Hello,

We rent out computing power for rendering and machine learning, and we need a 2U GPU rack server: about 3,000 a year, at a middle price. Each machine takes eight single-width or four double-width PCIe cards, full height and up to 312 mm long, at the standard 20.32 mm pitch. A double-width card weighs up to 1.5 kg. We also want two low-profile slots at the rear and a place for a third at the front, for which we supply the cabled riser. The processor is an SP3 type of 280 W with eight DDR4 modules.

It goes into EIA-310 racks: 482.6 mm panel, screws 465.1 mm apart, 450 mm between the posts. Our doors leave 950 mm overall, handles included. Two people lift it, so please stay under 25 kg without cards and drives. After undoing two screws by hand, a technician pulls it forward, with up to 150 N on one handle.

Eight 3.5 inch drives (101.6 x 147 x 26.1 mm) must be changed from the front while it runs, without tools and with no more than 40 N of hand force. We stock CRPS supplies, 185 x 73.5 x 40 mm, 1,600 W at 12 V. Fit two, changeable from the rear while running; either one must carry the machine alone. The cover over the boards must open without tools.

Air goes from front to rear. At 35 °C inlet and 1,600 W it may warm by 20 K. No vent may admit a 6 mm rod. We need a power button, start-up codes and USB at the front, and USB, VGA and three network ports at the rear.

We know you as a sheet-metal shop that assembles by hand. Please don't plan on press tools for the large sheets, or on a welding line.

Regards,
Head of hardware purchasing

## Design

**Cards first, because they barely fit**

Two units are 88.9 mm high, so I make the body 88 mm. A full-height card's bracket is 120 mm long, so the cards can't stand. They have to lie flat, plugged into upright risers. Four slots at 20.32 mm need 81.3 mm, nearly all of the 86 mm between floor and cover. That rules out the familiar full-width mainboard with cards above it.

So the inside splits into three lanes. A stack of four slots lies along each side wall, and the processor has the middle. With a 440 mm body and 1 mm sheet there are 436 mm inside. Each card lane takes 136 mm, and 162 mm remain between the partitions. The SP3 socket with four memory slots on each side is 145 mm wide, so it fits a 158 mm board.

The two supplies go behind the mainboard. Stacked, they would be 80 mm high and leave about 85 mm beside them for ports, and their card edges would need an upright board across the airflow. Side by side they plug into one flat distribution board, and the ports and the two low-profile slots go on a shelf above them. That row of ports needs nearly the full lane.

**Drives and the front**

Two rows of four drives fit the width at 108 mm pitch. The row pitch is a sum: 0.6 mm tray floor, 26.1 mm drive, 0.3 mm clearance and a 1 mm ledge for the tray above make 28 mm. That is why the tray pan is 0.6 mm steel and not 1 mm like the chassis sheets. Two rows leave a third, 26 mm high, for two honeycomb vents, the front card place and the control panel. A third row of drives would fit, but nobody asked for it and the air needs the room.

A drive could be pushed home by hand and held by a simple catch, but then the hand must supply the whole plug force. I use a lever on a 2 mm pin. Its tip is 75.5 mm from the pin, and its heel and barb work on the bay wall 6.5 to 7.8 mm from it, so the hand's force is multiplied about ten times. Shut, the barb stands in a slot of the wall and a sprung button holds the lever. Opened to 30 degrees the barb is free; from there to 50 degrees the heel moves the drive 1.7 mm out. That loosens the plug, and the hand does the rest.

Bezel and lever are glass-filled PBT. Eight per machine, 24,000 a year, pay for moulds with side cores. The button is PC-ABS, coloured blue so that the touch point is plain.

**Moving 1,600 W of heat**

1,600 W at 20 K needs 1,600 / (1.14 x 1,005 x 20) = 0.070 m³/s of air at 35 °C, or 70 l/s. Fans at the rear would compete with brackets, supplies and ports for the same wall. I put them behind the drives, where the full width is free: five 80 mm fans at 83.3 mm pitch. Five at 130 CFM give 307 l/s in free air, but the front is tight. Honeycombs, panel vents and tray lattices open roughly 47 cm², so 70 l/s passes at about 15 m/s. Allowing two to three times the dynamic pressure, that costs about 300 Pa. I therefore choose counter-rotating fans rated at 1,400 Pa.

Vent cells are 4.5 mm across flats and the square holes in the outer sheets at most 4.4 mm, both below the 6 mm rod. A die-cut polycarbonate baffle closes the processor lane above the memory, so that air can't pass over the heat sink. The sink has a copper base with four flattened heat pipes and 43 soldered aluminium fins.

**Sheet metal without welding**

Pan, covers, partitions, fan walls, cages and rear wall are galvanised steel, turret-punched and folded. At 3,000 to 6,000 a year that needs no large dies. It asks for one thickness, one bend radius and mostly plain round or square tools. The drive bays (12,000 a year) and tray pans (24,000) repeat often enough to be stamped. The front panels and ears are painted mild steel.

1.5 mm sheet would be stiffer, but there are about 11 kg of 1 mm pieces, so it would add over 5 kg and use up the mass allowance. A 1 mm sheet is too thin for an M3 thread, so I extrude collars that give 2.1 mm of thread. Joints are flush 3.2 mm rivets, since trays and supplies slide over many of them.

One fan wall serves before and behind the fans, and one cage serves both sides, turned upside down.

**Opening the top**

A single screwed lid would need a driver. I split the top at 185 and 335 mm from the front. The rear cover, over the boards, has four studs that drop into J-slots. It slides 9 mm forward, two leaf latches snap behind teeth in the walls, and two thumbscrews draw it to the rear wall. The middle cover is held by two screws and two side catches. The front cover has eight screws and two latches. Both can wait for a driver.

**Bought parts and assembly**

Fans, finger guards, supplies, sockets, pins, thumbscrews, standoffs and rivets are bought. Assembly runs upward from the pan:

1. Press in the standoffs and rail studs.
2. Rivet vents and panels into their bays, then the bays into the pan.
3. Screw on the backplane; rivet in the fan bar, sleeves, partitions, port shelf and rear wall.
4. Fit the boards, processor, memory and heat sink, then the cages with their risers, and the baffle.
5. Screw on the ears with their handles, then the front, middle and rear covers.
6. Slide in the finished trays and the supplies.

**Check against the brief**

- *Rack:* met. The panel is 482.6 mm wide with screws 465.1 mm apart. The widest place behind it is 442.6 mm, over the rail studs, against 450 mm. The rails themselves are a separate kit that hooks onto three studs a side.
- *Length:* met. From the front of the handles to the supplies' handles it is 846.5 mm, against 950 mm.
- *Mass:* to be weighed. About 12 kg of sheet, 3.7 kg of fans and supplies and perhaps 4 kg of the rest make about 20 kg, against 25 kg.
- *Cards:* met for room, but missed for connection: their sockets and fast lanes have to be worked out. A cage is 316.5 mm long inside for a 312 mm card. Two 1.5 kg cards weigh 30 N and act about 62 mm from the partition, so the two top screws share about 30 x 62 / 73 = 25 N of pull. There are no lower screws, so transport shock needs a test.
- *Low-profile slots:* met for room, but missed for connection, like the cards. Two places are at the rear, and the front place has room for your riser.
- *Processor and memory:* they fit. The temperature at 280 W is to be tested.
- *Drives:* missed. Eight trays come out and go in without tools, but four screws hold each drive in its tray, so a new drive needs a driver or a spare tray made up beforehand. Before release, sprung pins that snap into the drive's side holes must replace the screws; whether they fit the 1.3 mm on each side of the drive, and hold it against the plug, has to be worked out. The 40 N limit is to be tested with real plugs. If someone pulls 40 N on a fully open lever, its stop rib sees about 40 x 75.5 / 7.6 = 400 N, so that rib needs a test too.
- *Supplies:* met for size, rear access and 1,600 W from either one. But the processor (280 W), fans at full speed (300 W) and eight drives (72 W) leave under 950 W. So four cards may draw about 230 W each when one supply carries them. Please tell us what yours draw: if it is more, the boards must cap it whenever a supply drops out.
- *Air:* to be tested. The fans have margin, but eight drives nearly fill their bays and push most of the flow through the top row.
- *Vents:* met; none passes a rod thicker than 4.5 mm.
- *Tool-free board cover:* met. The rear seam lies at 335 mm, over the front edge of the mainboard; at 350 mm the screwed middle cover would hide 15 mm of the board, with the fan plugs. The opening begins only 27 mm behind the wall of the running fans, so a wire finger guard covers each fan there, with gaps of at most 7 mm over the blades.
- *Handle and removal:* met for strength. 150 N on a 5 mm rod over 28 mm gives at most 86 MPa, where S235 yields at 235, and the ear's 2 mm bend sees about 150 x 12.5 / 55 = 34 MPa, where DC01 yields from 140. Two thumbscrews free the machine. But the loop is only 23 mm clear and takes one finger, too little for such a pull. It must be made longer, and its stress worked out again.
- *Ports and controls:* missed for connection. All sockets, buttons and the display are in place; their data lines are still to be laid out.
- *Price:* not costed. Parts, moulds and hand work have to be priced before we can call it middling.

Two trade-offs remain. A fan can't be changed while the machine runs. The cover skirts have no nominal play on the pan walls, so the brake must hold them to the open side. The missing connections are no trade-off: the card sockets on the risers and the fast lanes for cards, drives and ports have to be laid out on the boards before release. The model below has none of the changes I call for here: it still has four screws for each drive and the short handles, and it lacks the layout of these sockets and lanes.

design.py (build123d, millimetres) builds the pieces and their assembly, and ends with product, the parts list, where each made piece names the folder of its shop programs. Its other words: bodies: what moves as one, the first standing still; joins: how the copies of a body hold; joints: a tree, each at 0 in the pose drawn; stops: copies that meet at the end of a range; springs: their two ends; cables: drawn only; order: each copy with the way it comes from, and how far; show: about six seconds of the product at work; part_of: the larger machine; limbs: a latch, tab or flap that bends as part of its piece; yearly: how many are made in a year; spec: the ratings, loads, sizes and flows of such a product; tools: tool points with their payload. Part 1 of 2:

FILE: design.py
"""2U GPU rack server: eight hot-swap trays, two card cages, two plug-in supplies."""
from contextlib import contextmanager
from math import cos, radians, sin, sqrt

from build123d import *


# Chassis
WIDTH, DEPTH, HEIGHT = 440, 800, 88
T, H = 1, 0.5  # chassis sheet, and half of it; the inside bend radius is one thickness
SIDE, CEILING = WIDTH / 2 - T, HEIGHT - T  # outside of the pan's walls, underside of the covers
SEAMS, SEAM_GAP, SKIRT_Z = (185, 335), 0.2, 72
REAR = DEPTH - 2 * T  # inside of the rear wall
SINK_D, HOLE_D, SMALL_SINK_D, SMALL_HOLE_D = 4.6, 3.2, 3.9, 2.6
M3, COLLAR_H, STANDOFF_D, STUD_D = 3, 1.1, 4.2, 4
HEX_AF, HEX_PITCH, HEX_ROW, HEX_HALF = 4.5, 5.55, 4.8, 9.4
VENT, VENT_PITCH = 4.4, 6
BOARD, BOARD_HOLE = 1.6, 3.2
SIDES = (-1, 1)

# Rack face: EIA-310, 2U
PANEL_W, RACK_HOLES, RACK_HOLE_Z = 482.6, 465.1, 21.8
EAR_T, EAR_Z, EAR_LEG = 2, (3, 85), 40
HANDLE_D, HANDLE_SPAN, HANDLE_OUT, HANDLE_R, HANDLE_Z, HANDLE_TAP = 5, 28, 22, 10, 47.5, 7
FERRULE_H, KNOB_H = 7, 16

# Drive bays
BAY_PITCH, ROW_PITCH, BAY_DEPTH = 108, 28, 170
BAY_IN = BAY_PITCH / 2 - T
COLUMNS = [(i - 1.5) * BAY_PITCH for i in range(4)]
TRAY_FLOOR = 13.4  # from a tray's middle to its underside
ROWS = [2 * T + TRAY_FLOOR + i * ROW_PITCH for i in range(2)]
TOP_Z, TOP_H = 72, 26  # the row of vents and panels
LEDGE_Y, LEDGE_W, LEDGE_L = (32, 85, 140), 30, 5.5
HEEL_SEAT, BARB_SLOT = 6.05, (9.2, 13.5)
TAB_X, TAB_Y = 38.5, (34, 118)

# Tray
FACE_W, FACE_H, CREST_W, CREST_H, FACE_D, LAND = 103.5, 26, 82.6, 12.2, 6.5, 0.8
WALL, SKIRT_T, BEZEL_D, DRAFT = 2, 1.6, 15, 0.6
HOLLOW = ((94.4, 20.8), (80.6, 10.4))  # inside of the face: at its rim, under its crest
ARM_H, ARM_ROOT, ARM_NECK, ARM_TIP, GAP = 4.9, -30.5, -18, 29, 0.3
LATTICE_X, LATTICE_PITCH = -35, 9.3
PIVOT, PIN_D, LEVER_OPEN, LEVER_STOP = (-46.5, 3), 2, 30, 50  # the barb is free at the first angle, the heel has ejected the drive at the second
HEEL_X, HEEL_H = -54.3, 6.2
BARB_Y_FRONT = BARB_SLOT[0] + 0.2
WEB_X, WEB_END = (-51.5, -49.3), BARB_Y_FRONT + WALL
WEB_CORNER = Vector(WEB_X[1] - WEB_END * sin(radians(DRAFT)) - PIVOT[0], WEB_END - PIVOT[1]).rotate(Axis.Z, -LEVER_STOP) + Vector(PIVOT)
STOP_X, STOP_T, NOTCH_Y, NOTCH_H = WEB_CORNER.X - WEB_CORNER.Y * sin(radians(DRAFT)), 1.8, 6.1, 2.6  # the rib that stops the open lever
SHOULDER_CUT = [(PIVOT[0] - 0.1, 0), (-49.8, 2.4)]  # room for the open lever
LEDGE = (23.5, ARM_TIP - 0.2, WALL - FACE_D, 2 * WALL - FACE_D + 0.2, 0.2 - ARM_H, ARM_H - 0.2)  # under the button's nose
NOSE = [(25.3, 0.8), (27.5, 2.7), (31, 4)]
BUTTON_END, BUTTON_TRAVEL, CATCH = 38.3, 2, 1.2
BOSS_X, BOSS_D, PILOT_D = (-31, 22.5), 4.8, 1.9
SPRING_X, SPRING_Y, SPRING_L, SPRING_D, SPRING_WIRE = 33, 4.4, 17.2, 4, 0.45
COIL_R, COIL_WIRE, COIL_PITCH, COIL_TURNS, LEG_ANGLES, LEGS = 1.7, 0.6, 0.65, 5, (-30, 10), (11.5, 8.5)
COIL_ANGLE = 360 * COIL_TURNS + 180 + LEG_ANGLES[0] - LEG_ANGLES[1]
COIL_H = COIL_PITCH * COIL_ANGLE / 360
TRAY_T, TRAY_HALF = 0.6, 52.7
TRAY_END = BAY_DEPTH - 2 * T + sqrt(T**2 - (TRAY_HALF - BAY_IN + T) ** 2)  # meets the bend of the bay's rear flange
PIPE_Z, PIPE_H, PIPE_END, PEG_D, PEG_HEAD = (1.2, 6.6), 2.4, 168, 1.5, 2.38
PIPE_INSIDE = [(47.6, 0), (47.6, 8), (50.9, 18), (50.9, PIPE_END)]
DRIVE_W, DRIVE_L, DRIVE_H, DRIVE_END = 101.6, 147, 26.1, 165.5  # SFF-8301
DRIVE_Z = TRAY_T - TRAY_FLOOR
DRIVE_HOLES = [(DRIVE_END - 28.5 - i * 101.6, DRIVE_Z + 6.35) for i in range(2)]
PLUG_X, PLUG_Z = 18, DRIVE_Z + 3.5  # SFF-8639

# Control panel and card brackets (PCIe CEM)
PANEL_BOARD_Z, PANEL_BOARD_HALF, PANEL_BOARD_Y = 62.6, 50.5, (1.5, 46)
PANEL_TOP = PANEL_BOARD_Z + BOARD
USB_X, USB_Z, USB_W, USB_H = (8.3, 41.6), (4.3, 12.5), 14.4, 7
KEY_X, KEY_Z, KEY_D, KEY_TRAVEL = (21.3, 29.5), 3.5, 4.4, 0.3
DISPLAY_X, DISPLAY_W, DISPLAY_H = -7.9, 15.2, 10.2
LAMP_X, LAMP_Z = [15 + 4.2 * i for i in range(6)], 62.2
RECESS_X, RECESS_D, CARD_Z = (-38, 39), 15, 73.5
CARD_KEY, CARD_OFFSET, SLOT_KEY = 59.05, 7.2, 30  # bracket to key, bracket's middle to card, slot's middle to key
BLANK_T, BLANK_W, BLANK_LOW, BLANK_FULL, SLOT_PITCH = 0.8, 18.42, 79.2, 120, 20.32

# Covers
SLIDE = 9
LATCH_T, LATCH_ROOT, LATCH_DROP, LATCH_TIP, LATCH_D = 0.6, -24, 4.4, 5, 18
FRONT_LATCH, REAR_LATCH = (177, 76), (192, 369)
TOOTH_Z, LATCH_FLOOR = 80.9, 79.4
PIN_Y, PIN_Z = (470, 740), 79
CATCH_Y, CATCH_ROOT, CATCH_PAD, CATCH_T = 200, 78.5, (58, 64), 2.7
THUMB_X, THUMB_Z = 90, 78.5

# Fans and lanes
FAN, FAN_D, FAN_BORE, FAN_HOLES, FAN_PITCH, FAN_Y, FAN_Z = 80, 56, 74, 71.5, 83.3, 279, 44
FAN_X = [(i - 2) * FAN_PITCH for i in range(5)]
FAN_WALL, FAN_WALL_HALF = FAN_D / 2, SIDE - T - 2.5
GUARD_T, GUARD_RINGS = 1.5, (30, 22.5, 15)  # wire and outer radii of the finger guards
WAY_X, WAY_Z = FAN_WALL_HALF - 7, 73  # corner of the notches for the leads
LANE, PARTITION_Y, PASSAGE_Y, PASSAGE_D = 81, (326, 796), 545, 30  # half the processor lane
CAGE_Y, CAGE_Z, CAGE_H, CAGE_OUT = (440, 757), HEIGHT / 2, 80, 204.7
SLOT_Z = [CAGE_Z + 0.8 + (i - 1.5) * SLOT_PITCH for i in range(4)]
RISER_X, RISER_Y, RISER_H = LANE + T + 5, (575, 755.5), 82.6

# Boards and processor
BOARD_Z, BOARD_HALF, MAIN_Y, POWER_Y = 6, 79, (335, 550), (556, 613)
BOARD_TOP = BOARD_Z + BOARD
CPU_Y, SOCKET_W, SOCKET_L, POST_H, CPU_H = 442, 78, 119, 6, 7  # SP3
DIMM_X = [s * (46.5 + 7.6 * i) for s in SIDES for i in range(4)]  # DDR4
BASE_T, SINK_HOLE, SINK_SCREWS, SHOULDER = 5, 4.5, [(x, y) for x in (-27, 27) for y in (-53, 53)], 17
PIPE_X, PIPE_W, PIPE_T, PIPE_L = (-15, -5, 5, 15), 8, 3, 110
FIN_T, FIN_PITCH, FINS, FIN_L, FIN_H = 0.4, 1.8, 43, 92, 60
FIN_W = (FINS - 1) * FIN_PITCH + FIN_T
SINK_Z = BOARD_TOP + CPU_H
SINK_SPRING, SINK_SPRING_D, SINK_WIRE = POST_H + SHOULDER - CPU_H - BASE_T, 7, 1.2
BAFFLE_Y, BAFFLE_T, BAFFLE_EAR = 402, 1.5, 76

# Supplies (CRPS) and rear ports
PSU_W, PSU_H, PSU_L, PSU_X, PSU_PLAY = 73.5, 40, 185, (-40.5, 36.5), 0.3
EDGE_L, EDGE_Z, BARB_Y, LEAF_Y = 11.5, 8.5, -14, -48
SHELF_Z, PORT_Y = 2 * T + PSU_H + 0.4, 777
PORT_BOARD_Z, PORT_BOARD_Y = SHELF_Z + 4, (625, PORT_Y - 0.5)
PORT_TOP = PORT_BOARD_Z + BOARD
REAR_USB_X, VGA_X, LAN_X, LOCATOR_X = (66.3, 47.3), 15.4, (-23.4, -43, -62.6), -75
MID_SLOT_Y, MID_RISER_Z = PORT_Y - CARD_KEY - SLOT_KEY, PORT_TOP + 3.5

# Where leads plug into the boards
POWER_PLUGS, CARD_PLUGS, POWER_LINK = [(x, 564) for x in (-55, -33, -11, 11, 33, 55)], [(x, 578) for x in (-55, -33, 33, 55)], (0, 578)
MAIN_FEEDS, MAIN_LINKS = [(-11, 541), (11, 541)], [(-54, 528), (-40, 543), (40, 543), (54, 528)]
FAN_PLUGS, PANEL_LINK = [(x, 342) for x in (-58, -40, -22, 14, 32)], (55, 342)
RISER_FEED, RISER_LINK, PORT_FEED, PORT_LINK, PANEL_PLUG = (590, 28), (590, 58), (28, 636), (54, 634), (0, 40)
BACKPLANE_FEED, BACKPLANE_LINK, MAIN_DRIVE_LINK = (COLUMNS[0] - 24, 33), (COLUMNS[3] - 24, 33), (62, 356)

X, Y, Z = Vector(1, 0, 0), Vector(0, 1, 0), Vector(0, 0, 1)
CUT, KEEP, PRIVATE = Mode.SUBTRACT, Mode.INTERSECT, Mode.PRIVATE
PLANES = {"X": (Plane.YZ, X), "Y": (Plane.XZ, Y), "Z": (Plane.XY, Z)}
TURNED, FLIPPED = Rot(0, 0, 180), Rot(180, 0, 0)


def facing(way, *point):
    """The place of a fastener: its head looks this way."""
    return Location(Plane(point, z_dir=way))


def within(places, inner):
    return [place * each for place in places for each in inner]


def on_side(places, side):
    return [place for place in places if place.position.X * side > 0]


# Places of the pieces
BAYS = [Pos(x, 0, 0) for x in COLUMNS]
TRAYS = [Pos(x, 0, z) for z in ROWS for x in COLUMNS]
LOADED = (1, 6)  # trays that carry a drive
FAN_WALLS = [Pos(0, FAN_Y, 0), Pos(0, FAN_Y, 0) * TURNED]
CAGES = [Pos(0, 0, 2 * CAGE_Z) * Rot(0, 180, 0), Location()]
SUPPLIES = [Pos(x, DEPTH, 2 * T) for x in PSU_X]
FRONT_LATCHES, REAR_LATCHES = ([Pos(-x, y, CEILING) * TURNED, Pos(x, y, CEILING)] for x, y in (FRONT_LATCH, REAR_LATCH))
CATCHES = [Pos(-SIDE, CATCH_Y, 0) * TURNED, Pos(SIDE, CATCH_Y, 0)]
CAGE_BLANKS = [Pos(CAGE_OUT + BLANK_T, CAGE_Y[1], z) * FLIPPED for z in SLOT_Z]
FRONT_BLANK = Pos(RECESS_X[1], RECESS_D + T, CARD_Z)
REAR_BLANKS = [Pos(-LANE, PORT_Y, CARD_Z) * TURNED, Pos(LANE, PORT_Y, CARD_Z) * FLIPPED]
RISER = Pos(RISER_X, 0, 0) * Plane.YZ.location
FLOOR_BOARD, PORT_BOARD, PANEL_BOARD = Pos(0, 0, BOARD_Z), Pos(0, 0, PORT_BOARD_Z), BAYS[3] * Pos(0, 0, PANEL_BOARD_Z)
BACKPLANE = Pos(0, BAY_DEPTH + BOARD, 0) * Plane.XZ.location
KEYS = [*[BAYS[3] * Pos(x, T, PANEL_TOP) for x in KEY_X], Pos(LOCATOR_X, PORT_Y, PORT_TOP) * TURNED]
STACKS = [BAYS[3] * Pos(x, T, PANEL_TOP) for x in USB_X]
REAR_USBS = [Pos(x, PORT_Y, PORT_TOP) * TURNED for x in REAR_USB_X]
VGA = Pos(VGA_X, PORT_Y, PORT_TOP) * TURNED
EAR_THUMBS = [facing(-Y, s * RACK_HOLES / 2, -EAR_T, RACK_HOLE_Z) for s in SIDES]
COVER_THUMBS = [facing(Y, s * THUMB_X, DEPTH, THUMB_Z) for s in SIDES]
SINK = Pos(0, CPU_Y, SINK_Z)

# Places of the fasteners
BAY_FEET = [facing(-Z, x, y, 0) for x, y in ((-38, 30), (38, 30), (0, 145))]
WALL_FEET = [facing(-Z, x, FAN_WALL + 9, 0) for x in (-203, -90, 0, 90, 203)]
FAN_SCREWS = [facing(Y, x + s * FAN_HOLES / 2, FAN_WALL + T, FAN_Z + FAN_HOLES / 2) for x in FAN_X for s in SIDES]
SLEEVE_FEET = [facing(-Z, x, y, -2 * T) for x, y in ((0, -165), (0, -25))]
PARTITION_FEET = [facing(-Z, s * (LANE + 9), y, 0) for s in SIDES for y in (338, 560, 786)]
REAR_RIVETS = [*[facing(-Z, s * x, 790, 0) for s in SIDES for x in (107, 188)], *[facing(X * s, s * SIDE, 790, z) for s in SIDES for z in (20, 62)]]
PAN_RIVETS = within(BAYS, BAY_FEET) + within(FAN_WALLS, WALL_FEET) + within(SUPPLIES, SLEEVE_FEET) + PARTITION_FEET + REAR_RIVETS
FACE_RIVETS, FRAME_RIVETS = ([facing(X * s, s * (BAY_IN + T), y, TOP_Z) for s in SIDES] for y in (9, 27))
SHELF_RIVETS = [facing(X * s, s * (LANE + T), y, SHELF_Z + 8) for s in SIDES for y in (640, 788)]
PLATE_RIVETS = [facing(-Z, x, PORT_Y + 9, SHELF_Z) for x in (-45, 45)]
LATCH_RIVETS = [facing(Z, x, y, T) for x, y in ((-32, -10), (-28, 0), (-32, 10))]
CATCH_RIVETS = [facing(X, T, y, 82) for y in (-6, 6)]
EAR_SCREWS = [facing(X * s, s * (SIDE + EAR_T), y, z) for s in SIDES for y, z in ((18, 72), (32, 52), (18, 14))]
HANDLE_SCREWS = [facing(Y, s * RACK_HOLES / 2, 0, HANDLE_Z + k * HANDLE_SPAN / 2) for s in SIDES for k in SIDES]
TOP_SCREWS = [facing(Z, COLUMNS[i] + s * TAB_X, y, HEIGHT) for i, s in ((0, -1), (0, 1), (2, -1), (3, 1)) for y in TAB_Y]
MIDDLE_SCREWS = [facing(X * s, s * WIDTH / 2, 325, PIN_Z) for s in SIDES]
BAY_EARS = [facing(Y, x, BAY_DEPTH + BOARD, z) for x, z in ((-46.5, 14), (-46.5, 48), (46.5, 33))]
BACKPLANE_SCREWS = within(BAYS, BAY_EARS[:2]) + [BAYS[3] * BAY_EARS[2]]
PANEL_SCREWS = [facing(Z, s * 45.5, 26, PANEL_TOP) for s in SIDES]
MAIN_HOLES = [(s * 73, y) for s in SIDES for y in (342, 543)] + [(0, 342), (0, 529)]
POWER_HOLES = [(s * 73, y) for s in SIDES for y in (562, 590)] + [(0, 590)]
PORT_HOLES = [(s * 71, y) for s in SIDES for y in (632, 745)] + [(0, 752)]
RISER_HOLES = [(y, CAGE_Z + s * 31) for y in (612, 735) for s in SIDES]
CAGE_SCREWS = [facing(-X, LANE, y, CAGE_Z + s * 33) for y in (515, 748) for s in SIDES]
CAGE_FIXINGS = [place for place in within(CAGES, CAGE_SCREWS) if place.position.Z > CAGE_Z]
BLANK_SCREW = (-6.4, -4.5)
BLANK_OUTSIDE, BLANK_INSIDE = facing(X, 0, *BLANK_SCREW), facing(-X, -BLANK_T, *BLANK_SCREW)
RAIL_STUDS = [facing(X * s, s * SIDE, y, RACK_HOLE_Z) for s in SIDES for y in (90, 400, 710)]  # for the rail kit, which is left off
COVER_STUDS = [facing(X * -s, s * SIDE, y, PIN_Z) for s in SIDES for y in PIN_Y]
TRAY_SCREWS = [facing(Y, x, BEZEL_D + TRAY_T, 0) for x in BOSS_X]
PEGS = [facing(X, TRAY_HALF, y, sum(PIPE_Z) / 2) for y in (45, 84, 150)]
DRIVE_SCREWS = [facing(X * s, s * (DRIVE_W / 2 + TRAY_T), y, z) for s in SIDES for y, z in DRIVE_HOLES]


# ---------------------------------------------------------------- features
@contextmanager
def prism(axis, start, end, mode=Mode.ADD, draft=0):
    """Extrudes the sketch drawn inside it along an axis: X takes (y, z), Y (x, z), Z (x, y)."""
    with BuildSketch() as sketch:
        yield
    plane, way = PLANES[axis]
    out = way if end > start else -way
    faces = [f if f.normal_at().dot(out) > 0 else -f for f in (Pos(way * start) * (plane * sketch.sketch)).faces()]
    extrude(faces, abs(end - start), dir=out, taper=draft, mode=mode)


def rect(u0, u1, v0, v1, mode=Mode.ADD):
    with Locations(((u0 + u1) / 2, (v0 + v1) / 2)):
        Rectangle(abs(u1 - u0), abs(v1 - v0), mode=mode)


def block(x0, x1, y0, y1, z0, z1, mode=Mode.ADD):
    with Locations(((x0 + x1) / 2, (y0 + y1) / 2, (z0 + z1) / 2)):
        Box(abs(x1 - x0), abs(y1 - y0), abs(z1 - z0), mode=mode)


def rod(d, z0, z1, mode=Mode.ADD):
    with Locations((0, 0, (z0 + z1) / 2)):
        Cylinder(d / 2, abs(z1 - z0), mode=mode)


def circles(points, d, mode=Mode.ADD):
    with Locations(*points):
        Circle(d / 2, mode=mode)


def squares(points, size=VENT):
    with Locations(*points):
        Rectangle(size, size)


def grid(u, v, columns, rows, pitch=VENT_PITCH, row_pitch=None):
    return [(u + (i - (columns - 1) / 2) * pitch, v + (k - (rows - 1) / 2) * (row_pitch or pitch)) for i in range(columns) for k in range(rows)]


def outline(points, mode=Mode.ADD):
    Polygon(*points, align=None, mode=mode)


def mirrored(half):
    """An outline from its upper half."""
    return [*half, *[(u, -v) for u, v in reversed(half)]]


def turned(*profile):
    """A round piece from (radius, z) points."""
    with BuildPart() as part:
        with BuildSketch(Plane.XZ):
            outline(profile)
        revolve(axis=Axis.Z)
    return part.part


def fold(axis, start, end, middle, t=T, r=None):
    """Bent sheet whose middle line runs through these points."""
    with BuildSketch() as section:
        with BuildLine():
            FilletPolyline(*middle, radius=(r or t) + t / 2)
        trace(line_width=t)
    with prism(axis, start, end):
        add(section.sketch)


def behind(places, depth=2 * T):
    """The same fasteners, seen from the far face."""
    return within(places, [Pos(0, 0, -depth) * FLIPPED])


def sinks(places, d=SINK_D, hole=HOLE_D, t=T):
    with Locations(*places):
        CounterSinkHole(hole / 2, d / 2, depth=t, counter_sink_angle=90)


def holes(places, d, t=T):
    with Locations(*places):
        rod(d, 0, -t, CUT)


def collars(places, under):
    """Extruded and tapped M3 holes in a sheet that lies so far under the screws' heads."""
    with Locations(*places):
        rod(M3 + T, -under - T, -under - T - COLLAR_H)
        rod(M3, -under, -under - T - COLLAR_H, CUT)


def emboss(planes, length, width, radius, h, t=T):
    """A flat top of these sizes, raised h out of the sheet's face on walls of 45 degrees."""
    with BuildPart() as bump:
        with prism("Z", 0, h, draft=45):
            if 2 * radius == length:
                Circle(radius + h)
            else:
                RectangleRounded(length + 2 * h, width + 2 * h, radius + h)
    with Locations(*planes):
        add(bump.part)
        add(Pos(0, 0, -t) * bump.part, mode=CUT)


def lances(planes, w, length):
    """Tabs cut on three sides and turned up square about their roots."""
    with Locations(*planes):
        block(-w / 2, w / 2, 0, length, -T, 0, CUT)
        block(-w / 2, w / 2, -H, H, -T, length - H)


def honeycomb(x0, x1, centre):
    cells = [(centre + (i + k % 2 / 2) * HEX_PITCH, TOP_Z + k * HEX_ROW) for k in range(-2, 3) for i in range(-10, 10)]
    with BuildSketch() as field:
        with Locations(*[(x, z) for x, z in cells if x0 - 1 < x < x1 + 1]):
            RegularPolygon(HEX_AF / 2, 6, major_radius=False, rotation=30)
        rect(x0, x1, TOP_Z - HEX_HALF, TOP_Z + HEX_HALF, KEEP)
    add(field.sketch)


def latch_gate(y, way, top):
    """Pocket, ramped tooth and way out for the tip of a cover latch, which presses 0.2 into the pocket's roof."""
    half = LATCH_TIP / 2 + GAP
    rect(y - half, y + half, LATCH_FLOOR, CEILING - LATCH_DROP - 0.2)
    rect(y, y + way * SLIDE, LATCH_FLOOR, TOOTH_Z)
    ramp = [(y + way * half, TOOTH_Z), (y + way * (SLIDE - half), TOOTH_Z), (y + way * (SLIDE - half), CEILING - LATCH_DROP + 0.6)]
    outline(ramp[::way])
    rect(y + way * SLIDE - half, y + way * SLIDE + half, LATCH_FLOOR, top)


def cross_recess(z, size, depth):
    for angle in (0, 90):
        with Locations(Pos(0, 0, z) * Rot(0, 0, angle + 45)):
            block(-size / 2, size / 2, -size / 8, size / 8, 0, -depth, CUT)

# ---------------------------------------------------------------- chassis
def make_pan():
    top = CEILING - T
    with BuildPart() as pan:
        fold("Y", 0, DEPTH, [(H - SIDE, top), (H - SIDE, H), (SIDE - H, H), (SIDE - H, top)])
        with prism("X", -SIDE, SIDE, CUT):
            latch_gate(REAR_LATCH[1], 1, top)
            for y in PIN_Y:  # J-slots
                half = STUD_D / 2 + 0.1
                rect(y - half, y + SLIDE, PIN_Z - half, PIN_Z + half)
                rect(y + SLIDE - half, y + SLIDE + half, PIN_Z - half, top)
            rect(CATCH_Y - 11.3, CATCH_Y + 11.3, CATCH_ROOT - H, top)
            rect(CATCH_Y - 8.3, CATCH_Y + 8.3, CATCH_PAD[0] - H, CATCH_PAD[1] + 0.2)
            squares(grid(742, 52, 3, 6) + grid(768, 52, 3, 6))
        sinks(PAN_RIVETS)
        holes(RAIL_STUDS, STUD_D)
        holes([Pos(x, y, T) for x, y in MAIN_HOLES + POWER_HOLES], STANDOFF_D)
        collars(EAR_SCREWS, EAR_T)
        collars(MIDDLE_SCREWS, T)
    return pan.part


def make_drive_bay():
    wall, top, end = BAY_IN + H, CEILING - 2 * T, BAY_DEPTH - 2 * T
    with BuildPart() as bay:
        fold("Y", 0, end, [(-wall, top), (-wall, T + H), (wall, T + H), (wall, top)])
        for s in SIDES:
            for y in TAB_Y:
                fold("Y", y - 12, y + 12, [(s * wall, top - T), (s * wall, CEILING - H), (s * (TAB_X - 5), CEILING - H)])
            span = (8, 56) if s < 0 else (25, 41)
            fold("Z", *span, [(s * wall, end - T), (s * wall, BAY_DEPTH - H), (s * 41, BAY_DEPTH - H)])
            roots = [(s * BAY_IN, y, z - TRAY_FLOOR + ROW_PITCH - H) for y in LEDGE_Y for z in ROWS]
            lances([Plane(root, x_dir=Y * -s, z_dir=X * -s) for root in roots], LEDGE_W, LEDGE_L)
        with prism("X", -wall - H, wall + H, CUT):
            latch_gate(FRONT_LATCH[1], -1, top)
            for z in ROWS:
                rect(0, HEEL_SEAT, z - HEEL_H - 0.4, z + HEEL_H + 0.4)
                rect(*BARB_SLOT, z - HEEL_H - 0.4, z + HEEL_H + 0.4)
        sinks(behind(BAY_FEET) + FACE_RIVETS + FRAME_RIVETS)
        collars([facing(Z, s * TAB_X, y, HEIGHT) for s in SIDES for y in TAB_Y], T)
        collars(BAY_EARS, BOARD)
    return bay.part


def top_row_channel(front, back, rivets, low=TOP_Z - TOP_H / 2):
    """A face as wide as the bay, with two flanges that are riveted to its walls."""
    wall = BAY_IN - H
    fold("Z", low, TOP_Z + TOP_H / 2, [(-wall, back), (-wall, front + H), (wall, front + H), (wall, back)])
    sinks(behind(rivets))


def make_vent():
    with BuildPart() as vent:
        top_row_channel(0, 34, FACE_RIVETS + FRAME_RIVETS)
        with prism("Y", 0, T, CUT):
            honeycomb(-48.9, 48.9, HEX_PITCH / 2)
    return vent.part


def make_card_face():
    left, right = RECESS_X
    with BuildPart() as face:
        top_row_channel(0, RECESS_D - H, FACE_RIVETS)
        with prism("Y", 0, T, CUT):
            rect(left - 2 * T, right + 2 * T, TOP_Z - 11, TOP_Z + 11)
            honeycomb(-49, -42, -48.3)
            honeycomb(43.6, 47.6, 45.6)
        for x, s in zip(RECESS_X, SIDES):
            fold("Z", TOP_Z - 9.8, TOP_Z + 9.8, [(x + s * 3 * T, H), (x + s * H, H), (x + s * H, RECESS_D - H)])
        collars([FRONT_BLANK * BLANK_INSIDE], BLANK_T)
    return face.part


def make_card_frame():
    """Seats the front card bay's blank; the cabled riser behind it is left off."""
    left, right = RECESS_X
    low = TOP_Z - TOP_H / 2
    with BuildPart() as frame:
        top_row_channel(RECESS_D, 34, FRAME_RIVETS, low + 2 * T)
        fold("X", left, right, [(RECESS_D + H, low + 3 * T), (RECESS_D + H, low + H), (2.5, low + H)])
        with prism("Y", RECESS_D, RECESS_D + T, CUT):
            rect(-30.4, right, CARD_Z - 6.8, CARD_Z + 6.8)
            rect(right - 2.4, right + H, CARD_Z - 9.5, CARD_Z + 9.5)
    return frame.part


def make_control_panel():
    wall, back = BAY_IN - H, PANEL_BOARD_Y[1]
    with BuildPart() as panel:
        top_row_channel(0, back, FACE_RIVETS + FRAME_RIVETS)
        block(-BAY_IN, BAY_IN, 16, back, 0, PANEL_BOARD_Z + T, CUT)
        for s in SIDES:
            fold("Y", 21, back, [(s * wall, PANEL_BOARD_Z + 2 * T), (s * wall, PANEL_BOARD_Z - H), (s * 40, PANEL_BOARD_Z - H)])
        collars(PANEL_SCREWS, BOARD)
        emboss([Plane((sum(KEY_X) / 2, T, PANEL_TOP + KEY_Z), x_dir=X, z_dir=Y)], 15.4, 7.1, 3.4, 0.3)
        with prism("Y", 0, 2 * T, CUT):
            honeycomb(-48.9, -17.2, -41.6)
            rect(DISPLAY_X - DISPLAY_W / 2 - GAP, DISPLAY_X + DISPLAY_W / 2 + GAP, PANEL_TOP - GAP, PANEL_TOP + DISPLAY_H + GAP)
            with Locations(*[(x, PANEL_TOP + z) for x in USB_X for z in USB_Z]):
                Rectangle(USB_W, USB_H)
            circles([(x, PANEL_TOP + KEY_Z) for x in KEY_X], KEY_D + 2 * GAP)
            circles([(x, LAMP_Z) for x in LAMP_X], 1.4)
    return panel.part


def make_ear(side):
    with BuildPart() as ear:
        fold("Z", *EAR_Z, [(side * PANEL_W / 2, -EAR_T / 2), (side * (SIDE + EAR_T / 2), -EAR_T / 2), (side * (SIDE + EAR_T / 2), EAR_LEG)], EAR_T)
        fillet(ear.edges().filter_by(Axis.Y).group_by(Axis.X)[-(side > 0)], 1.5)
        emboss([Plane((side * 232, 0, 76), x_dir=X, z_dir=Y)], 12.4, 11, 1, 0.3, EAR_T)
        sinks(on_side(EAR_SCREWS + HANDLE_SCREWS, side), t=EAR_T)
        holes(on_side(EAR_THUMBS, side), 7.2, EAR_T)
    return ear.part


def make_handle():
    half = HANDLE_SPAN / 2
    with BuildPart() as handle:
        with BuildLine():
            FilletPolyline((0, 0, -half), (0, -HANDLE_OUT, -half), (0, -HANDLE_OUT, half), (0, 0, half), radius=HANDLE_R)
        with BuildSketch(Plane.XZ):
            circles([(0, -half)], HANDLE_D)
        sweep()
        with prism("Y", 0, -HANDLE_TAP, CUT):
            circles([(0, -half), (0, half)], M3)
        with prism("Y", 0, -HANDLE_TAP - 1.5, CUT):
            circles([(0, -half), (0, half)], M3 - 0.5)
    return handle.part


def make_fan_wall():
    """Stands behind the fans, and turned round before them."""
    half, web = FAN_WALL_HALF, FAN_WALL + H
    with BuildPart() as wall:
        fold("X", -half, half, [(web + 14, T + H), (web, T + H), (web, CEILING - T)])
        fold("X", 10 - half, half - 10, [(web, CEILING - 4), (web, CEILING - H), (web + 9, CEILING - H)])
        with prism("Y", FAN_WALL, FAN_WALL + T, CUT):
            circles([(x, FAN_Z) for x in FAN_X], FAN_BORE)
            for s in SIDES:
                rect(s * half, s * WAY_X, WAY_Z, CEILING)
                rect(s * half, s * (half - 10), CEILING - 2 * T, CEILING)
        holes(FAN_SCREWS, 5.3)
        sinks(behind(WALL_FEET))
    return wall.part


def make_partition(side):
    """Parts the processor lane from a card lane."""
    web, top = side * (LANE + H), CEILING - T
    with BuildPart() as partition:
        fold("Y", *PARTITION_Y, [(web, top), (web, T + H), (side * (LANE + 15), T + H)])
        with prism("X", side * LANE, side * (LANE + T), CUT):
            circles([(PASSAGE_Y, CAGE_Z)], PASSAGE_D)
            rect(BAFFLE_Y - 0.25, BAFFLE_Y + BAFFLE_T + 0.25, BAFFLE_EAR, top)
        sinks(on_side(behind(PARTITION_FEET) + SHELF_RIVETS, side))
        holes(on_side(CAGE_FIXINGS, side), 3.4)
        collars(on_side(within(REAR_BLANKS, [BLANK_INSIDE]), side), BLANK_T)
    return partition.part


def make_gpu_cage():
    """The right cage; the left one is the same, upside down."""
    (front, back), web, low, high = CAGE_Y, LANE + T + H, CAGE_Z - CAGE_H / 2, CAGE_Z + CAGE_H / 2
    with BuildPart() as cage:
        fold("Z", low, high, [(CAGE_OUT, front), (web, front), (web, back + H), (CAGE_OUT - H, back + H), (CAGE_OUT - H, back + 13)])
        with prism("Y", back, back + T, CUT):
            for z in SLOT_Z:
                rect(101, 191, z - 6, z + 6)
        with prism("Y", front - H, front + H, CUT):  # air windows, and screw holes for the cards' extenders
            for x in (116, 172):
                rect(x - 23, x + 23, low + 6, high - 6)
            circles([(144, z) for z in SLOT_Z], 3.4)
        holes([facing(X, web + H, PASSAGE_Y, CAGE_Z)], PASSAGE_D)
        holes([facing(X, web + H, y, z) for y, z in RISER_HOLES], STANDOFF_D)
        collars(CAGE_SCREWS, T)
        collars(within(CAGE_BLANKS, [BLANK_OUTSIDE]), BLANK_T)
    return cage.part


def make_blank(length, vents, d):
    half = BLANK_T / 2
    with BuildPart() as blank:
        fold("Z", -BLANK_W / 2, BLANK_W / 2, [(-length, half), (-half, half), (-half, -11.4)], BLANK_T)
        with prism("Y", 0, BLANK_T, CUT):
            circles(vents, d)
            for s in SIDES:  # the tongue of a PCIe bracket
                outline([(-length, s * 5.1), (3.2 - length, s * 5.1), (7.3 - length, s * BLANK_W / 2), (-length, s * BLANK_W / 2)])
        holes([BLANK_OUTSIDE], 3.4, BLANK_T)
    return blank.part


def make_full_blank():
    return make_blank(BLANK_FULL, grid(-61.5, 0, 10, 1, 8), 4.5)


def make_low_blank():
    return make_blank(BLANK_LOW, grid(-34, 0, 11, 4, 5.9, 3.15) + grid(-34, 0, 10, 3, 5.9, 3.15), 1.9)


def make_sleeve():
    """A CRPS bay."""
    wall = PSU_W / 2 + PSU_PLAY + H
    with BuildPart() as sleeve:
        fold("Y", -PSU_L, -3, [(-wall, SHELF_Z - 2 * T), (-wall, -H), (wall, -H), (wall, SHELF_Z - 2 * T)])
        block(-wall - H, -wall + H, BARB_Y - 9, BARB_Y + 0.2, 7, 21, CUT)
        sinks(behind(SLEEVE_FEET))
    return sleeve.part


def make_port_shelf():
    """Roofs the supplies and carries the port board."""
    wall = LANE - H
    with BuildPart() as shelf:
        fold("Y", DEPTH - PSU_L, REAR - H, [(-wall, SHELF_Z + 14), (-wall, SHELF_Z + H), (wall, SHELF_Z + H), (wall, SHELF_Z + 14)])
        sinks(behind(SHELF_RIVETS) + PLATE_RIVETS)
        holes([Pos(x, y, SHELF_Z + T) for x, y in PORT_HOLES], STANDOFF_D)
    return shelf.part


def make_port_plate():
    foot, half = SHELF_Z + T + H, LANE - 2 * T
    ports = [(x, USB_W, 0.8, 0.8 + USB_H) for x in REAR_USB_X] + [(VGA_X, 31, 0.2, 10)] + [(x, 15.2, 0.1, 13.1) for x in LAN_X]
    with BuildPart() as plate:
        fold("X", -half, half, [(PORT_Y + H, CEILING - T), (PORT_Y + H, foot), (PORT_Y + 15, foot)])
        with prism("Y", PORT_Y, PORT_Y + T, CUT):
            for x, w, low, high in ports:
                rect(x - w / 2, x + w / 2, PORT_TOP + low, PORT_TOP + high)
            circles([(LOCATOR_X, PORT_TOP + KEY_Z)], KEY_D + 2 * GAP)
            for s in SIDES:
                rect(s * 5, s * 76, CARD_Z - 6.8, CARD_Z + 6.8)
            taken = ports + [(LOCATOR_X, 5, 0, 6)]
            squares([(u, v) for u, v in grid(0, PORT_TOP + 8.6, 39, 4, 3.9) if all(abs(u - x) > w / 2 + 2.4 or v > PORT_TOP + high + 2.4 for x, w, _, high in taken)], 2.4)
        sinks(behind(PLATE_RIVETS))
    return plate.part


def make_rear_wall():
    """One flat wall with windows for cages, ports and supplies."""
    half, low, high, web = SIDE - 3 * T, 3 * T, CEILING - 2 * T, REAR + H
    with BuildPart() as wall:
        fold("Z", low, high, [(-half - T - H, 784), (-half - T - H, web), (half + T + H, web), (half + T + H, 784)])
        fold("X", 4 - half, half - 4, [(web, high - T), (web, CEILING - H), (788, CEILING - H)])
        for s in SIDES:
            fold("X", s * 100, s * 195, [(web, low + T), (web, T + H), (784, T + H)])
        with prism("Y", REAR, REAR + T, CUT):
            rect(PSU_X[0] - PSU_W / 2 - 0.8, PSU_X[1] + PSU_W / 2 + 0.8, low, SHELF_Z)
            rect(-LANE, LANE, SHELF_Z, 80.5)
            for s in SIDES:
                rect(s * 98, s * 196.5, 6, 80.5)
                squares(grid(s * 208.5, 44, 2, 11, VENT_PITCH, 7) + grid(s * 88.5, 23, 2, 5, 7) + grid(s * THUMB_X, 58, 1, 4, 7))
                with Locations(*grid(s * 200.3, 44, 1, 8, 9)):
                    Rectangle(4, 1.5)
        sinks(behind(REAR_RIVETS))
        collars(COVER_THUMBS, T)
    return wall.part


def cover(front, back):
    edge = WIDTH / 2 - H
    fold("Y", front, back, [(-edge, SKIRT_Z), (-edge, HEIGHT - H), (edge, HEIGHT - H), (edge, SKIRT_Z)])


def latch_seats(latches):
    holes(within(latches, [Pos(0, 0, T)]), LATCH_D + 4)
    sinks(within(latches, LATCH_RIVETS), SMALL_SINK_D, SMALL_HOLE_D)


def make_front_cover():
    start = EAR_LEG + SLIDE + T
    with BuildPart() as lid:
        cover(start, SEAMS[0] - SEAM_GAP)
        with prism("Z", CEILING, HEIGHT):
            rect(-WIDTH / 2, WIDTH / 2, 0, start - 3)
            rect(T - SIDE, SIDE - T, 0, start)
        with prism("Z", CEILING, HEIGHT, CUT):
            squares([p for x in (-175, -55, 53, 163) for p in grid(x, 168, 8, 3, VENT_PITCH, 8)])
            with Locations(*grid(5, 80, 3, 2, BAY_PITCH, 102), *grid(0, 79, 2, 2, 422, 124)):
                Rectangle(6, 1.5)
        latch_seats(FRONT_LATCHES)
        sinks(TOP_SCREWS)
    return lid.part


def make_middle_cover():
    with BuildPart() as lid:
        cover(SEAMS[0], SEAMS[1] - SEAM_GAP)
        with prism("Z", CEILING, HEIGHT, CUT):
            squares([p for x in FAN_X for p in grid(x, 201.5, 9, 3)])
        sinks(within(CATCHES, CATCH_RIVETS), SMALL_SINK_D, SMALL_HOLE_D)
        sinks(MIDDLE_SCREWS)
    return lid.part


def make_rear_cover():
    with BuildPart() as lid:
        cover(SEAMS[1], REAR)
        for s in SIDES:
            fold("X", s * THUMB_X - 7, s * THUMB_X + 7, [(REAR - T, HEIGHT - H), (DEPTH - H, HEIGHT - H), (DEPTH - H, SKIRT_Z)])
        emboss([Plane((0, 743, CEILING), x_dir=X, z_dir=-Z)], 178, 50, 4, 0.6)
        with prism("Z", CEILING - T, HEIGHT, CUT):
            squares(grid(0, 743, 41, 8, 4, 5), 2.6)
        latch_seats(REAR_LATCHES)
        holes(behind(COVER_STUDS, T), STUD_D)
        holes(COVER_THUMBS, 5.2)
    return lid.part


def make_latch(reach):
    """A leaf under the cover with a raised button; its tip stands behind a tooth of the wall."""
    mid = -LATCH_T / 2
    with BuildPart() as latch:
        fold("Y", -14, 14, [(-36, mid), (16, mid), (16 + LATCH_DROP, mid - LATCH_DROP), (reach, mid - LATCH_DROP)], LATCH_T, 4 * LATCH_T)
        with prism("Z", -10, T, KEEP):
            outline(mirrored([(-36, 14), (LATCH_ROOT, 14), (LATCH_ROOT, 6), (-12, 6), (-12, 12), (12, 12), (12, LATCH_TIP / 2), (reach, LATCH_TIP / 2)]))
        emboss([Plane.XY], LATCH_D, LATCH_D, LATCH_D / 2, 0.7, LATCH_T)
        holes(LATCH_RIVETS, SMALL_HOLE_D, T + LATCH_T)
    return latch.part


def make_front_latch():
    return make_latch(COLUMNS[3] + BAY_IN + 2 * T - FRONT_LATCH[0])


def make_rear_latch():
    return make_latch(SIDE - 0.2 - REAR_LATCH[0])


def make_side_catch():
    """Hangs from the middle cover; its pad snaps into a window of the pan's wall."""
    low, high = CATCH_PAD
    with BuildPart() as catch:
        block(-CATCH_T, 0, -11, 11, CATCH_ROOT, CEILING - 1.5)
        with prism("Y", -8, 8):
            outline([(-CATCH_T, CATCH_ROOT), (-CATCH_T, low), (-1.2, low), (0, low + 2.5), (0, high), (-1.2, high), (-1.2, CATCH_ROOT)])
        holes(CATCH_RIVETS, SMALL_HOLE_D, T + CATCH_T)
    return catch.part


def make_baffle():
    """Closes the lane over the memory, so that the air goes through the fins."""
    with BuildPart() as baffle:
        with prism("Z", 0, BAFFLE_T):
            rect(H - LANE, LANE - H, 44, CEILING - 0.2)
            rect(-LANE - 4, LANE + 4, BAFFLE_EAR, CEILING - 0.2)
            rect(-FIN_W / 2 - H, FIN_W / 2 + H, 0, SINK_Z + BASE_T + FIN_H + H, CUT)
    return baffle.part

# ---------------------------------------------------------------- tray
def tray_face():
    with BuildPart() as face:
        for y, size in ((-LAND, (FACE_W, FACE_H)), (-FACE_D, (CREST_W, CREST_H))):
            with BuildSketch(Plane.XZ.offset(-y)):
                Rectangle(*size)
        loft(ruled=True)
        block(-FACE_W / 2, FACE_W / 2, -LAND, 0, -FACE_H / 2, FACE_H / 2)
    return face.part


def tray_hollow():
    with BuildPart() as hollow:
        for y, size in zip((0, WALL - FACE_D), HOLLOW):
            with BuildSketch(Plane.XZ.offset(-y)):
                Rectangle(*size)
        loft(ruled=True)
    return hollow.part


def lever_outline(gap=0):
    return mirrored([(-FACE_W, FACE_H / 2 + gap), (ARM_ROOT + gap / 2, FACE_H / 2 + gap), (ARM_NECK + gap / 2, ARM_H + gap), (ARM_TIP + gap, ARM_H + gap)])


def button_outline(shift=0, gap=0):
    return mirrored([(x + shift, z + gap) for x, z in [*NOSE, (BUTTON_END, NOSE[-1][1])]])


def lattice(indices, start, low, high, width):
    """Triangles that point in and out by turns, above and below the middle."""
    for i in indices:
        x, (base, tip) = start + i * LATTICE_PITCH, (high, low) if i % 2 == 0 else (low, high)
        for s in SIDES:
            outline([(x - width / 2, s * base), (x + width / 2, s * base), (x, s * tip)])


@contextmanager
def sunk(depth=0.6):
    """Sinks the sketch drawn inside it into the slopes of the tray's face."""
    with BuildSketch() as marks:
        yield
    stamps = extrude(Plane.XZ * marks.sketch, FACE_D, dir=-Y, mode=PRIVATE)
    add(stamps - Pos(0, depth, 0) * tray_face(), mode=CUT)


def make_bezel():
    half, end = FACE_H / 2, FACE_W / 2
    with BuildPart() as bezel:
        add(tray_face())
        add(tray_hollow(), mode=CUT)
        with prism("Y", -FACE_D, 0, CUT):
            outline(lever_outline(GAP))
            rect(ARM_TIP, BUTTON_END + BUTTON_TRAVEL, -NOSE[-1][1] - GAP, NOSE[-1][1] + GAP)
        with prism("Y", -FACE_D, 0, CUT, DRAFT):
            lattice(range(6), -17, 8.1, 10.9, 8)
            for s in SIDES:  # lamp windows
                outline([(45.6, s * 5.2), (49.9, s * 5.2), (49.9, s * 8.6)])
        with BuildPart():  # gussets that tie the second boss's rib to the slopes
            with prism("Y", WALL - FACE_D, 0, draft=DRAFT):
                rect(BOSS_X[1] - 0.8, BOSS_X[1] + 0.8, -half, half)
            add(tray_hollow(), mode=KEEP)
            with prism("Y", WALL - FACE_D, 0, CUT, DRAFT):
                rect(0, ARM_TIP, -ARM_H - GAP, ARM_H + GAP)
        with sunk():
            lattice([6], -17, 9.7, 10.9, 8)
            for s in SIDES:
                outline([(45.2, s * 3.9), (49.9, s * 3.9), (49.9, s * 0.8)])
        with prism("Y", 0, BEZEL_D, draft=DRAFT):  # skirt
            for s in SIDES:
                rect(SHOULDER_CUT[1][0], end, s * half, s * (half - SKIRT_T))
        with prism("Y", 0, BEZEL_D, draft=DRAFT):
            for x in BOSS_X:
                rect(x - 0.7, x + 0.7, 1 - half, half - 1)
        with prism("Y", 0, BEZEL_D, draft=DRAFT):  # the lever's stop, braced against the first boss's rib
            rect(STOP_X, STOP_X + STOP_T, 1 - half, half - 1)
        with prism("Y", 0, BEZEL_D, draft=DRAFT):
            for s in SIDES:
                rect(STOP_X + 1, BOSS_X[0], s * 4.2, s * 5.6)
        with prism("Y", NOTCH_Y, 0, CUT, -DRAFT):  # seat of the spring's fixed leg
            rect(STOP_X - 1, STOP_X + STOP_T + 1, -NOTCH_H, NOTCH_H)
        with prism("Y", 0, BEZEL_D, draft=DRAFT):
            circles([(x, 0) for x in BOSS_X], BOSS_D)
        with prism("Y", 0, 7, draft=DRAFT):  # end wall and the spring's cradle
            rect(end - SKIRT_T, end, 1 - half, half - 1)
        with prism("Y", 0, 7, draft=DRAFT):
            for s in SIDES:
                rect(47.4, end - 1, s * 2.2, s * 3.5)
        with prism("Y", BEZEL_D, 0, CUT, DRAFT):
            circles([(x, 0) for x in BOSS_X], PILOT_D)
        with prism("Z", -half, half, CUT):
            outline([*SHOULDER_CUT, (-end, SHOULDER_CUT[1][1]), (-end, 0)])
            circles([PIVOT], PIN_D - 0.02)
    return bezel.part


def make_lever():
    under, ledge = WALL - FACE_D, WALL - FACE_D + 0.2
    with BuildPart() as lever:
        add(tray_face())
        add(tray_hollow(), mode=CUT)
        with prism("Y", -FACE_D, 0, KEEP):
            outline(lever_outline())
        with prism("Z", -FACE_H / 2, FACE_H / 2, CUT):  # its corner swings 0.5 clear of the bay's wall
            outline([(WEB_X[0], 0), (-BAY_IN, 0), (-BAY_IN, -2.4), (-49.7, -2.4)])
        with prism("Y", under, -GAP, draft=DRAFT):  # ribs
            rect(-36, 24, -0.7, 0.7)
            for s in SIDES:
                rect(-39, 24, s * 3.45, s * (ARM_H - 0.2))
        block(*LEDGE)
        with prism("Y", -FACE_D, ledge, CUT):
            outline(button_outline(-0.4, 0.2))
        for y, shift in ((ledge, CATCH), (ledge + WALL, -0.6)):
            with BuildSketch(Plane.XZ.offset(-y)):
                outline(button_outline(shift))
        loft(ruled=True, mode=CUT)
        with prism("Y", -FACE_D, 0, CUT):
            lattice(range(2, 7), LATTICE_X, 1.1, 3.4, 7.4)
        with sunk():
            lattice(range(2), LATTICE_X, 1.1, 3.4, 7.4)
            lattice([0], -41, 9.2, 10.9, 5.5)
            lattice([1], -42, 8.1, 10.4, 6.5)
        with prism("Y", -1.2, PIVOT[1] + 2.8, draft=DRAFT):  # knuckles
            for s in SIDES:
                rect(PIVOT[0] - 3, PIVOT[0] + 3, s * 9.1, s * 11.2)
        with BuildPart():  # cheeks on both sides of the spring that brace the web
            with prism("Y", -1.9, WEB_END, draft=DRAFT):
                for s in SIDES:
                    rect(WEB_X[0], PIVOT[0] + 2.4, s * 2.2, s * 4)
            with prism("Z", -HEEL_H, HEEL_H, KEEP):
                outline([(WEB_X[1] - 0.1, -1.9), (PIVOT[0] + 2.4, -1.9), (PIVOT[0] + 2.4, PIVOT[1] + 2), (WEB_X[1] - 0.5, WEB_END), (WEB_X[1] - 0.5, 0)])
        with prism("Y", 0, WEB_END, draft=DRAFT):  # web, heel and barb
            rect(*WEB_X, -HEEL_H, HEEL_H)
        for y in (0, BARB_Y_FRONT):
            block(HEEL_X, -51, y, y + WALL, 0.2 - HEEL_H, HEEL_H - 0.2)
        with prism("Z", -FACE_H / 2, FACE_H / 2, CUT):
            circles([PIVOT], PIN_D + 0.2)
    return lever.part


def make_button():
    under, rib = WALL - FACE_D, 0.3
    ribs = [(x + u, v - FACE_D) for x in (29, 30.8, 32.6) for u, v in ((0, 0), (rib, -rib), (2 * rib, -rib), (3 * rib, 0))]
    cap = [(NOSE[0][0], under), (NOSE[0][0], under - 0.8), (27.5, -FACE_D), *ribs, (34.5, -FACE_D), (37.3, -8), (BUTTON_END, -8), (BUTTON_END, under)]
    with BuildPart() as button:
        for s in SIDES:
            with prism("Z", 0, s * NOSE[-1][1], draft=DRAFT):
                outline(cap)
        with prism("Y", -10, 0, KEEP):
            outline(button_outline())
        with prism("Z", -1.4, 1.4):  # stem and shoe
            rect(31.3, BUTTON_END - 1, under - 1, 1)
            rect(SPRING_X - 3, SPRING_X, 1, BEZEL_D - 0.2)
            rect(SPRING_X - 3, 39, BEZEL_D - 2.2, BEZEL_D - 0.2)
        for s in SIDES:  # wings behind the bezel's rim
            with prism("Z", 0, s * 11.2, draft=DRAFT):
                rect(BOSS_X[1] + BOSS_D / 2, 40.5, 0.1, 2.1)
        with prism("X", SPRING_X, SPRING_X + 3):
            circles([(SPRING_Y, 0)], 2.6)
    return button.part


def coil(d, wire, length):
    return turned((d / 2 - wire, 0), (d / 2, 0), (d / 2, length), (d / 2 - wire, length))


def make_button_spring():
    return coil(SPRING_D, SPRING_WIRE, SPRING_L)


def spring_leg(i):
    """Root and direction of a leg of the lever spring, about the pivot."""
    s, way = SIDES[i], Vector(cos(radians(LEG_ANGLES[i])), sin(radians(LEG_ANGLES[i])), 0)
    return Z.cross(way) * s * COIL_R + Z * s * COIL_H / 2, way


def make_lever_spring():
    with BuildPart() as spring:
        with Locations((0, 0, -(COIL_H + COIL_WIRE) / 2)):
            add(coil(2 * COIL_R + COIL_WIRE, COIL_WIRE, COIL_H + COIL_WIRE))
        for i, length in enumerate(LEGS):
            root, way = spring_leg(i)
            with Locations(Plane(root, z_dir=way)):
                rod(COIL_WIRE - 0.02, 0, length)
    return spring.part


def make_tray_pan():
    """Takes an SFF-8301 drive between its dimples or an SFF-8201 drive on its floor."""
    t, wall, floor, front = TRAY_T, TRAY_HALF - TRAY_T / 2, TRAY_T / 2 - TRAY_FLOOR, BEZEL_D + TRAY_T / 2
    top = DRIVE_Z + DRIVE_H
    with BuildPart() as pan:
        fold("Y", BEZEL_D + 2 * t, TRAY_END, [(-wall, top), (-wall, floor), (wall, floor), (wall, top)], t)
        fold("X", -46, 46, [(front + 3, floor), (front, floor), (front, FACE_H / 2)], t)
        with prism("Y", BEZEL_D, BEZEL_D + t, CUT):
            squares(grid(0, 7.2, 13, 1, 6.6) + grid(0, -7.2, 13, 1, 6.6) + grid(-3.3, 0, 6, 1, 6.6), 5.2)
        with prism("Z", -TRAY_FLOOR, DRIVE_Z, CUT):
            rect(-46, 46, 160, TRAY_END)
            circles([(46.7 - x, DRIVE_END - y) for x in (0, 61.72) for y in (14, 90.6)], 3.4)
        seats = [Plane((s * (TRAY_HALF - t), y, z), z_dir=X * -s) for s in SIDES for y, z in DRIVE_HOLES]
        emboss(seats, 7, 7, 3.5, TRAY_HALF - t - DRIVE_W / 2, t)
        holes(DRIVE_SCREWS, 3.7, t)
        holes(TRAY_SCREWS, 2.4, t)
        sinks(PEGS, PEG_HEAD, PEG_D, t)
    return pan.part


def make_light_pipe(staked=True):
    (low, high), half = PIPE_Z, PIPE_H / 2
    with BuildPart() as pipe:
        with prism("X", 47, TRAY_HALF):
            rect(0, PIPE_END, high - half, high + half)
            outline([(0, -high - half), (9, -high - half), (26, low - half), (PIPE_END, low - half), (PIPE_END, low + half), (25, low + half), (8, half - high), (0, half - high)])
            for peg in PEGS:
                rect(peg.position.Y - 2.5, peg.position.Y + 2.5, low, high)
        with prism("Z", -10, 10, KEEP):
            outline([(49.8, 0), (49.8, 8), (TRAY_HALF - TRAY_T, 16), (TRAY_HALF - TRAY_T, PIPE_END), *reversed(PIPE_INSIDE)])
        with Locations(*PEGS):  # heat-staked flush into the pan's wall
            if staked:
                add(turned((0, 0), (PEG_HEAD / 2, 0), (PEG_D / 2, (PEG_D - PEG_HEAD) / 2), (PEG_D / 2, -TRAY_T), (0, -TRAY_T)))
            else:
                rod(PEG_D - 0.2, -TRAY_T, 0.6)
    return pipe.part


# ---------------------------------------------------------------- heat sink
def make_sink_base():
    """Lies on the processor with a film of paste, which isn't drawn."""
    with BuildPart() as base:
        block(-SOCKET_W / 2, SOCKET_W / 2, -SOCKET_L / 2, SOCKET_L / 2, 0, BASE_T)
        with prism("Z", BASE_T - PIPE_T, BASE_T, CUT):
            with Locations(*[(x, 0) for x in PIPE_X]):
                Rectangle(PIPE_W, SOCKET_L)
        with prism("Z", 0, BASE_T, CUT):
            circles(SINK_SCREWS, SINK_HOLE)
    return base.part


def make_fin_stack():
    with BuildPart() as fins:
        block(-FIN_L / 2, FIN_L / 2, 0, FIN_H, 0, FIN_W)
        with prism("X", -FIN_L / 2, FIN_L / 2, CUT):
            for i in range(FINS - 1):
                rect(FIN_T, FIN_H - FIN_T, i * FIN_PITCH + FIN_T, (i + 1) * FIN_PITCH)
    return fins.part


def make_sink_spring():
    return coil(SINK_SPRING_D, SINK_WIRE, SINK_SPRING)


# ---------------------------------------------------------------- boards
def make_board(xs, ys, screws, windows=()):
    with BuildPart() as board:
        with prism("Z", 0, BOARD):
            rect(*xs, *ys)
            circles(screws, BOARD_HOLE, CUT)
            for x, y, w, h in windows:
                with Locations((x, y)):
                    RectangleRounded(w, h, 2, mode=CUT)
    return board.part


def make_mainboard():
    return make_board((-BOARD_HALF, BOARD_HALF), MAIN_Y, MAIN_HOLES)


def make_power_board():
    return make_board((-BOARD_HALF, BOARD_HALF), POWER_Y, POWER_HOLES)


def make_port_board():
    return make_board((-BOARD_HALF, BOARD_HALF), PORT_BOARD_Y, PORT_HOLES)


def make_panel_board():
    return make_board((-PANEL_BOARD_HALF, PANEL_BOARD_HALF), PANEL_BOARD_Y, [(p.position.X, p.position.Y) for p in PANEL_SCREWS])


def make_gpu_riser():
    return make_board(RISER_Y, (CAGE_Z - RISER_H / 2, CAGE_Z + RISER_H / 2), RISER_HOLES)


def make_backplane():
    windows = [(x, z + 3.5, 78, 14) for x in COLUMNS for z in ROWS]
    return make_board((-216.5, 216.5), (1.5, 59), [(p.position.X, p.position.Z) for p in BACKPLANE_SCREWS], windows)


def make_centre_riser():
    """Stands on a PCIe x16 edge and carries a low-profile slot on each face."""
    with BuildPart() as riser:
        with prism("Z", 0, BOARD):
            rect(-42.1, 42.1, 0, 9)
            rect(-50, 50, 8.5, 34)
            rect(SLOT_KEY - 0.95, SLOT_KEY + 0.95, 0, 8.4, CUT)
    return riser.part
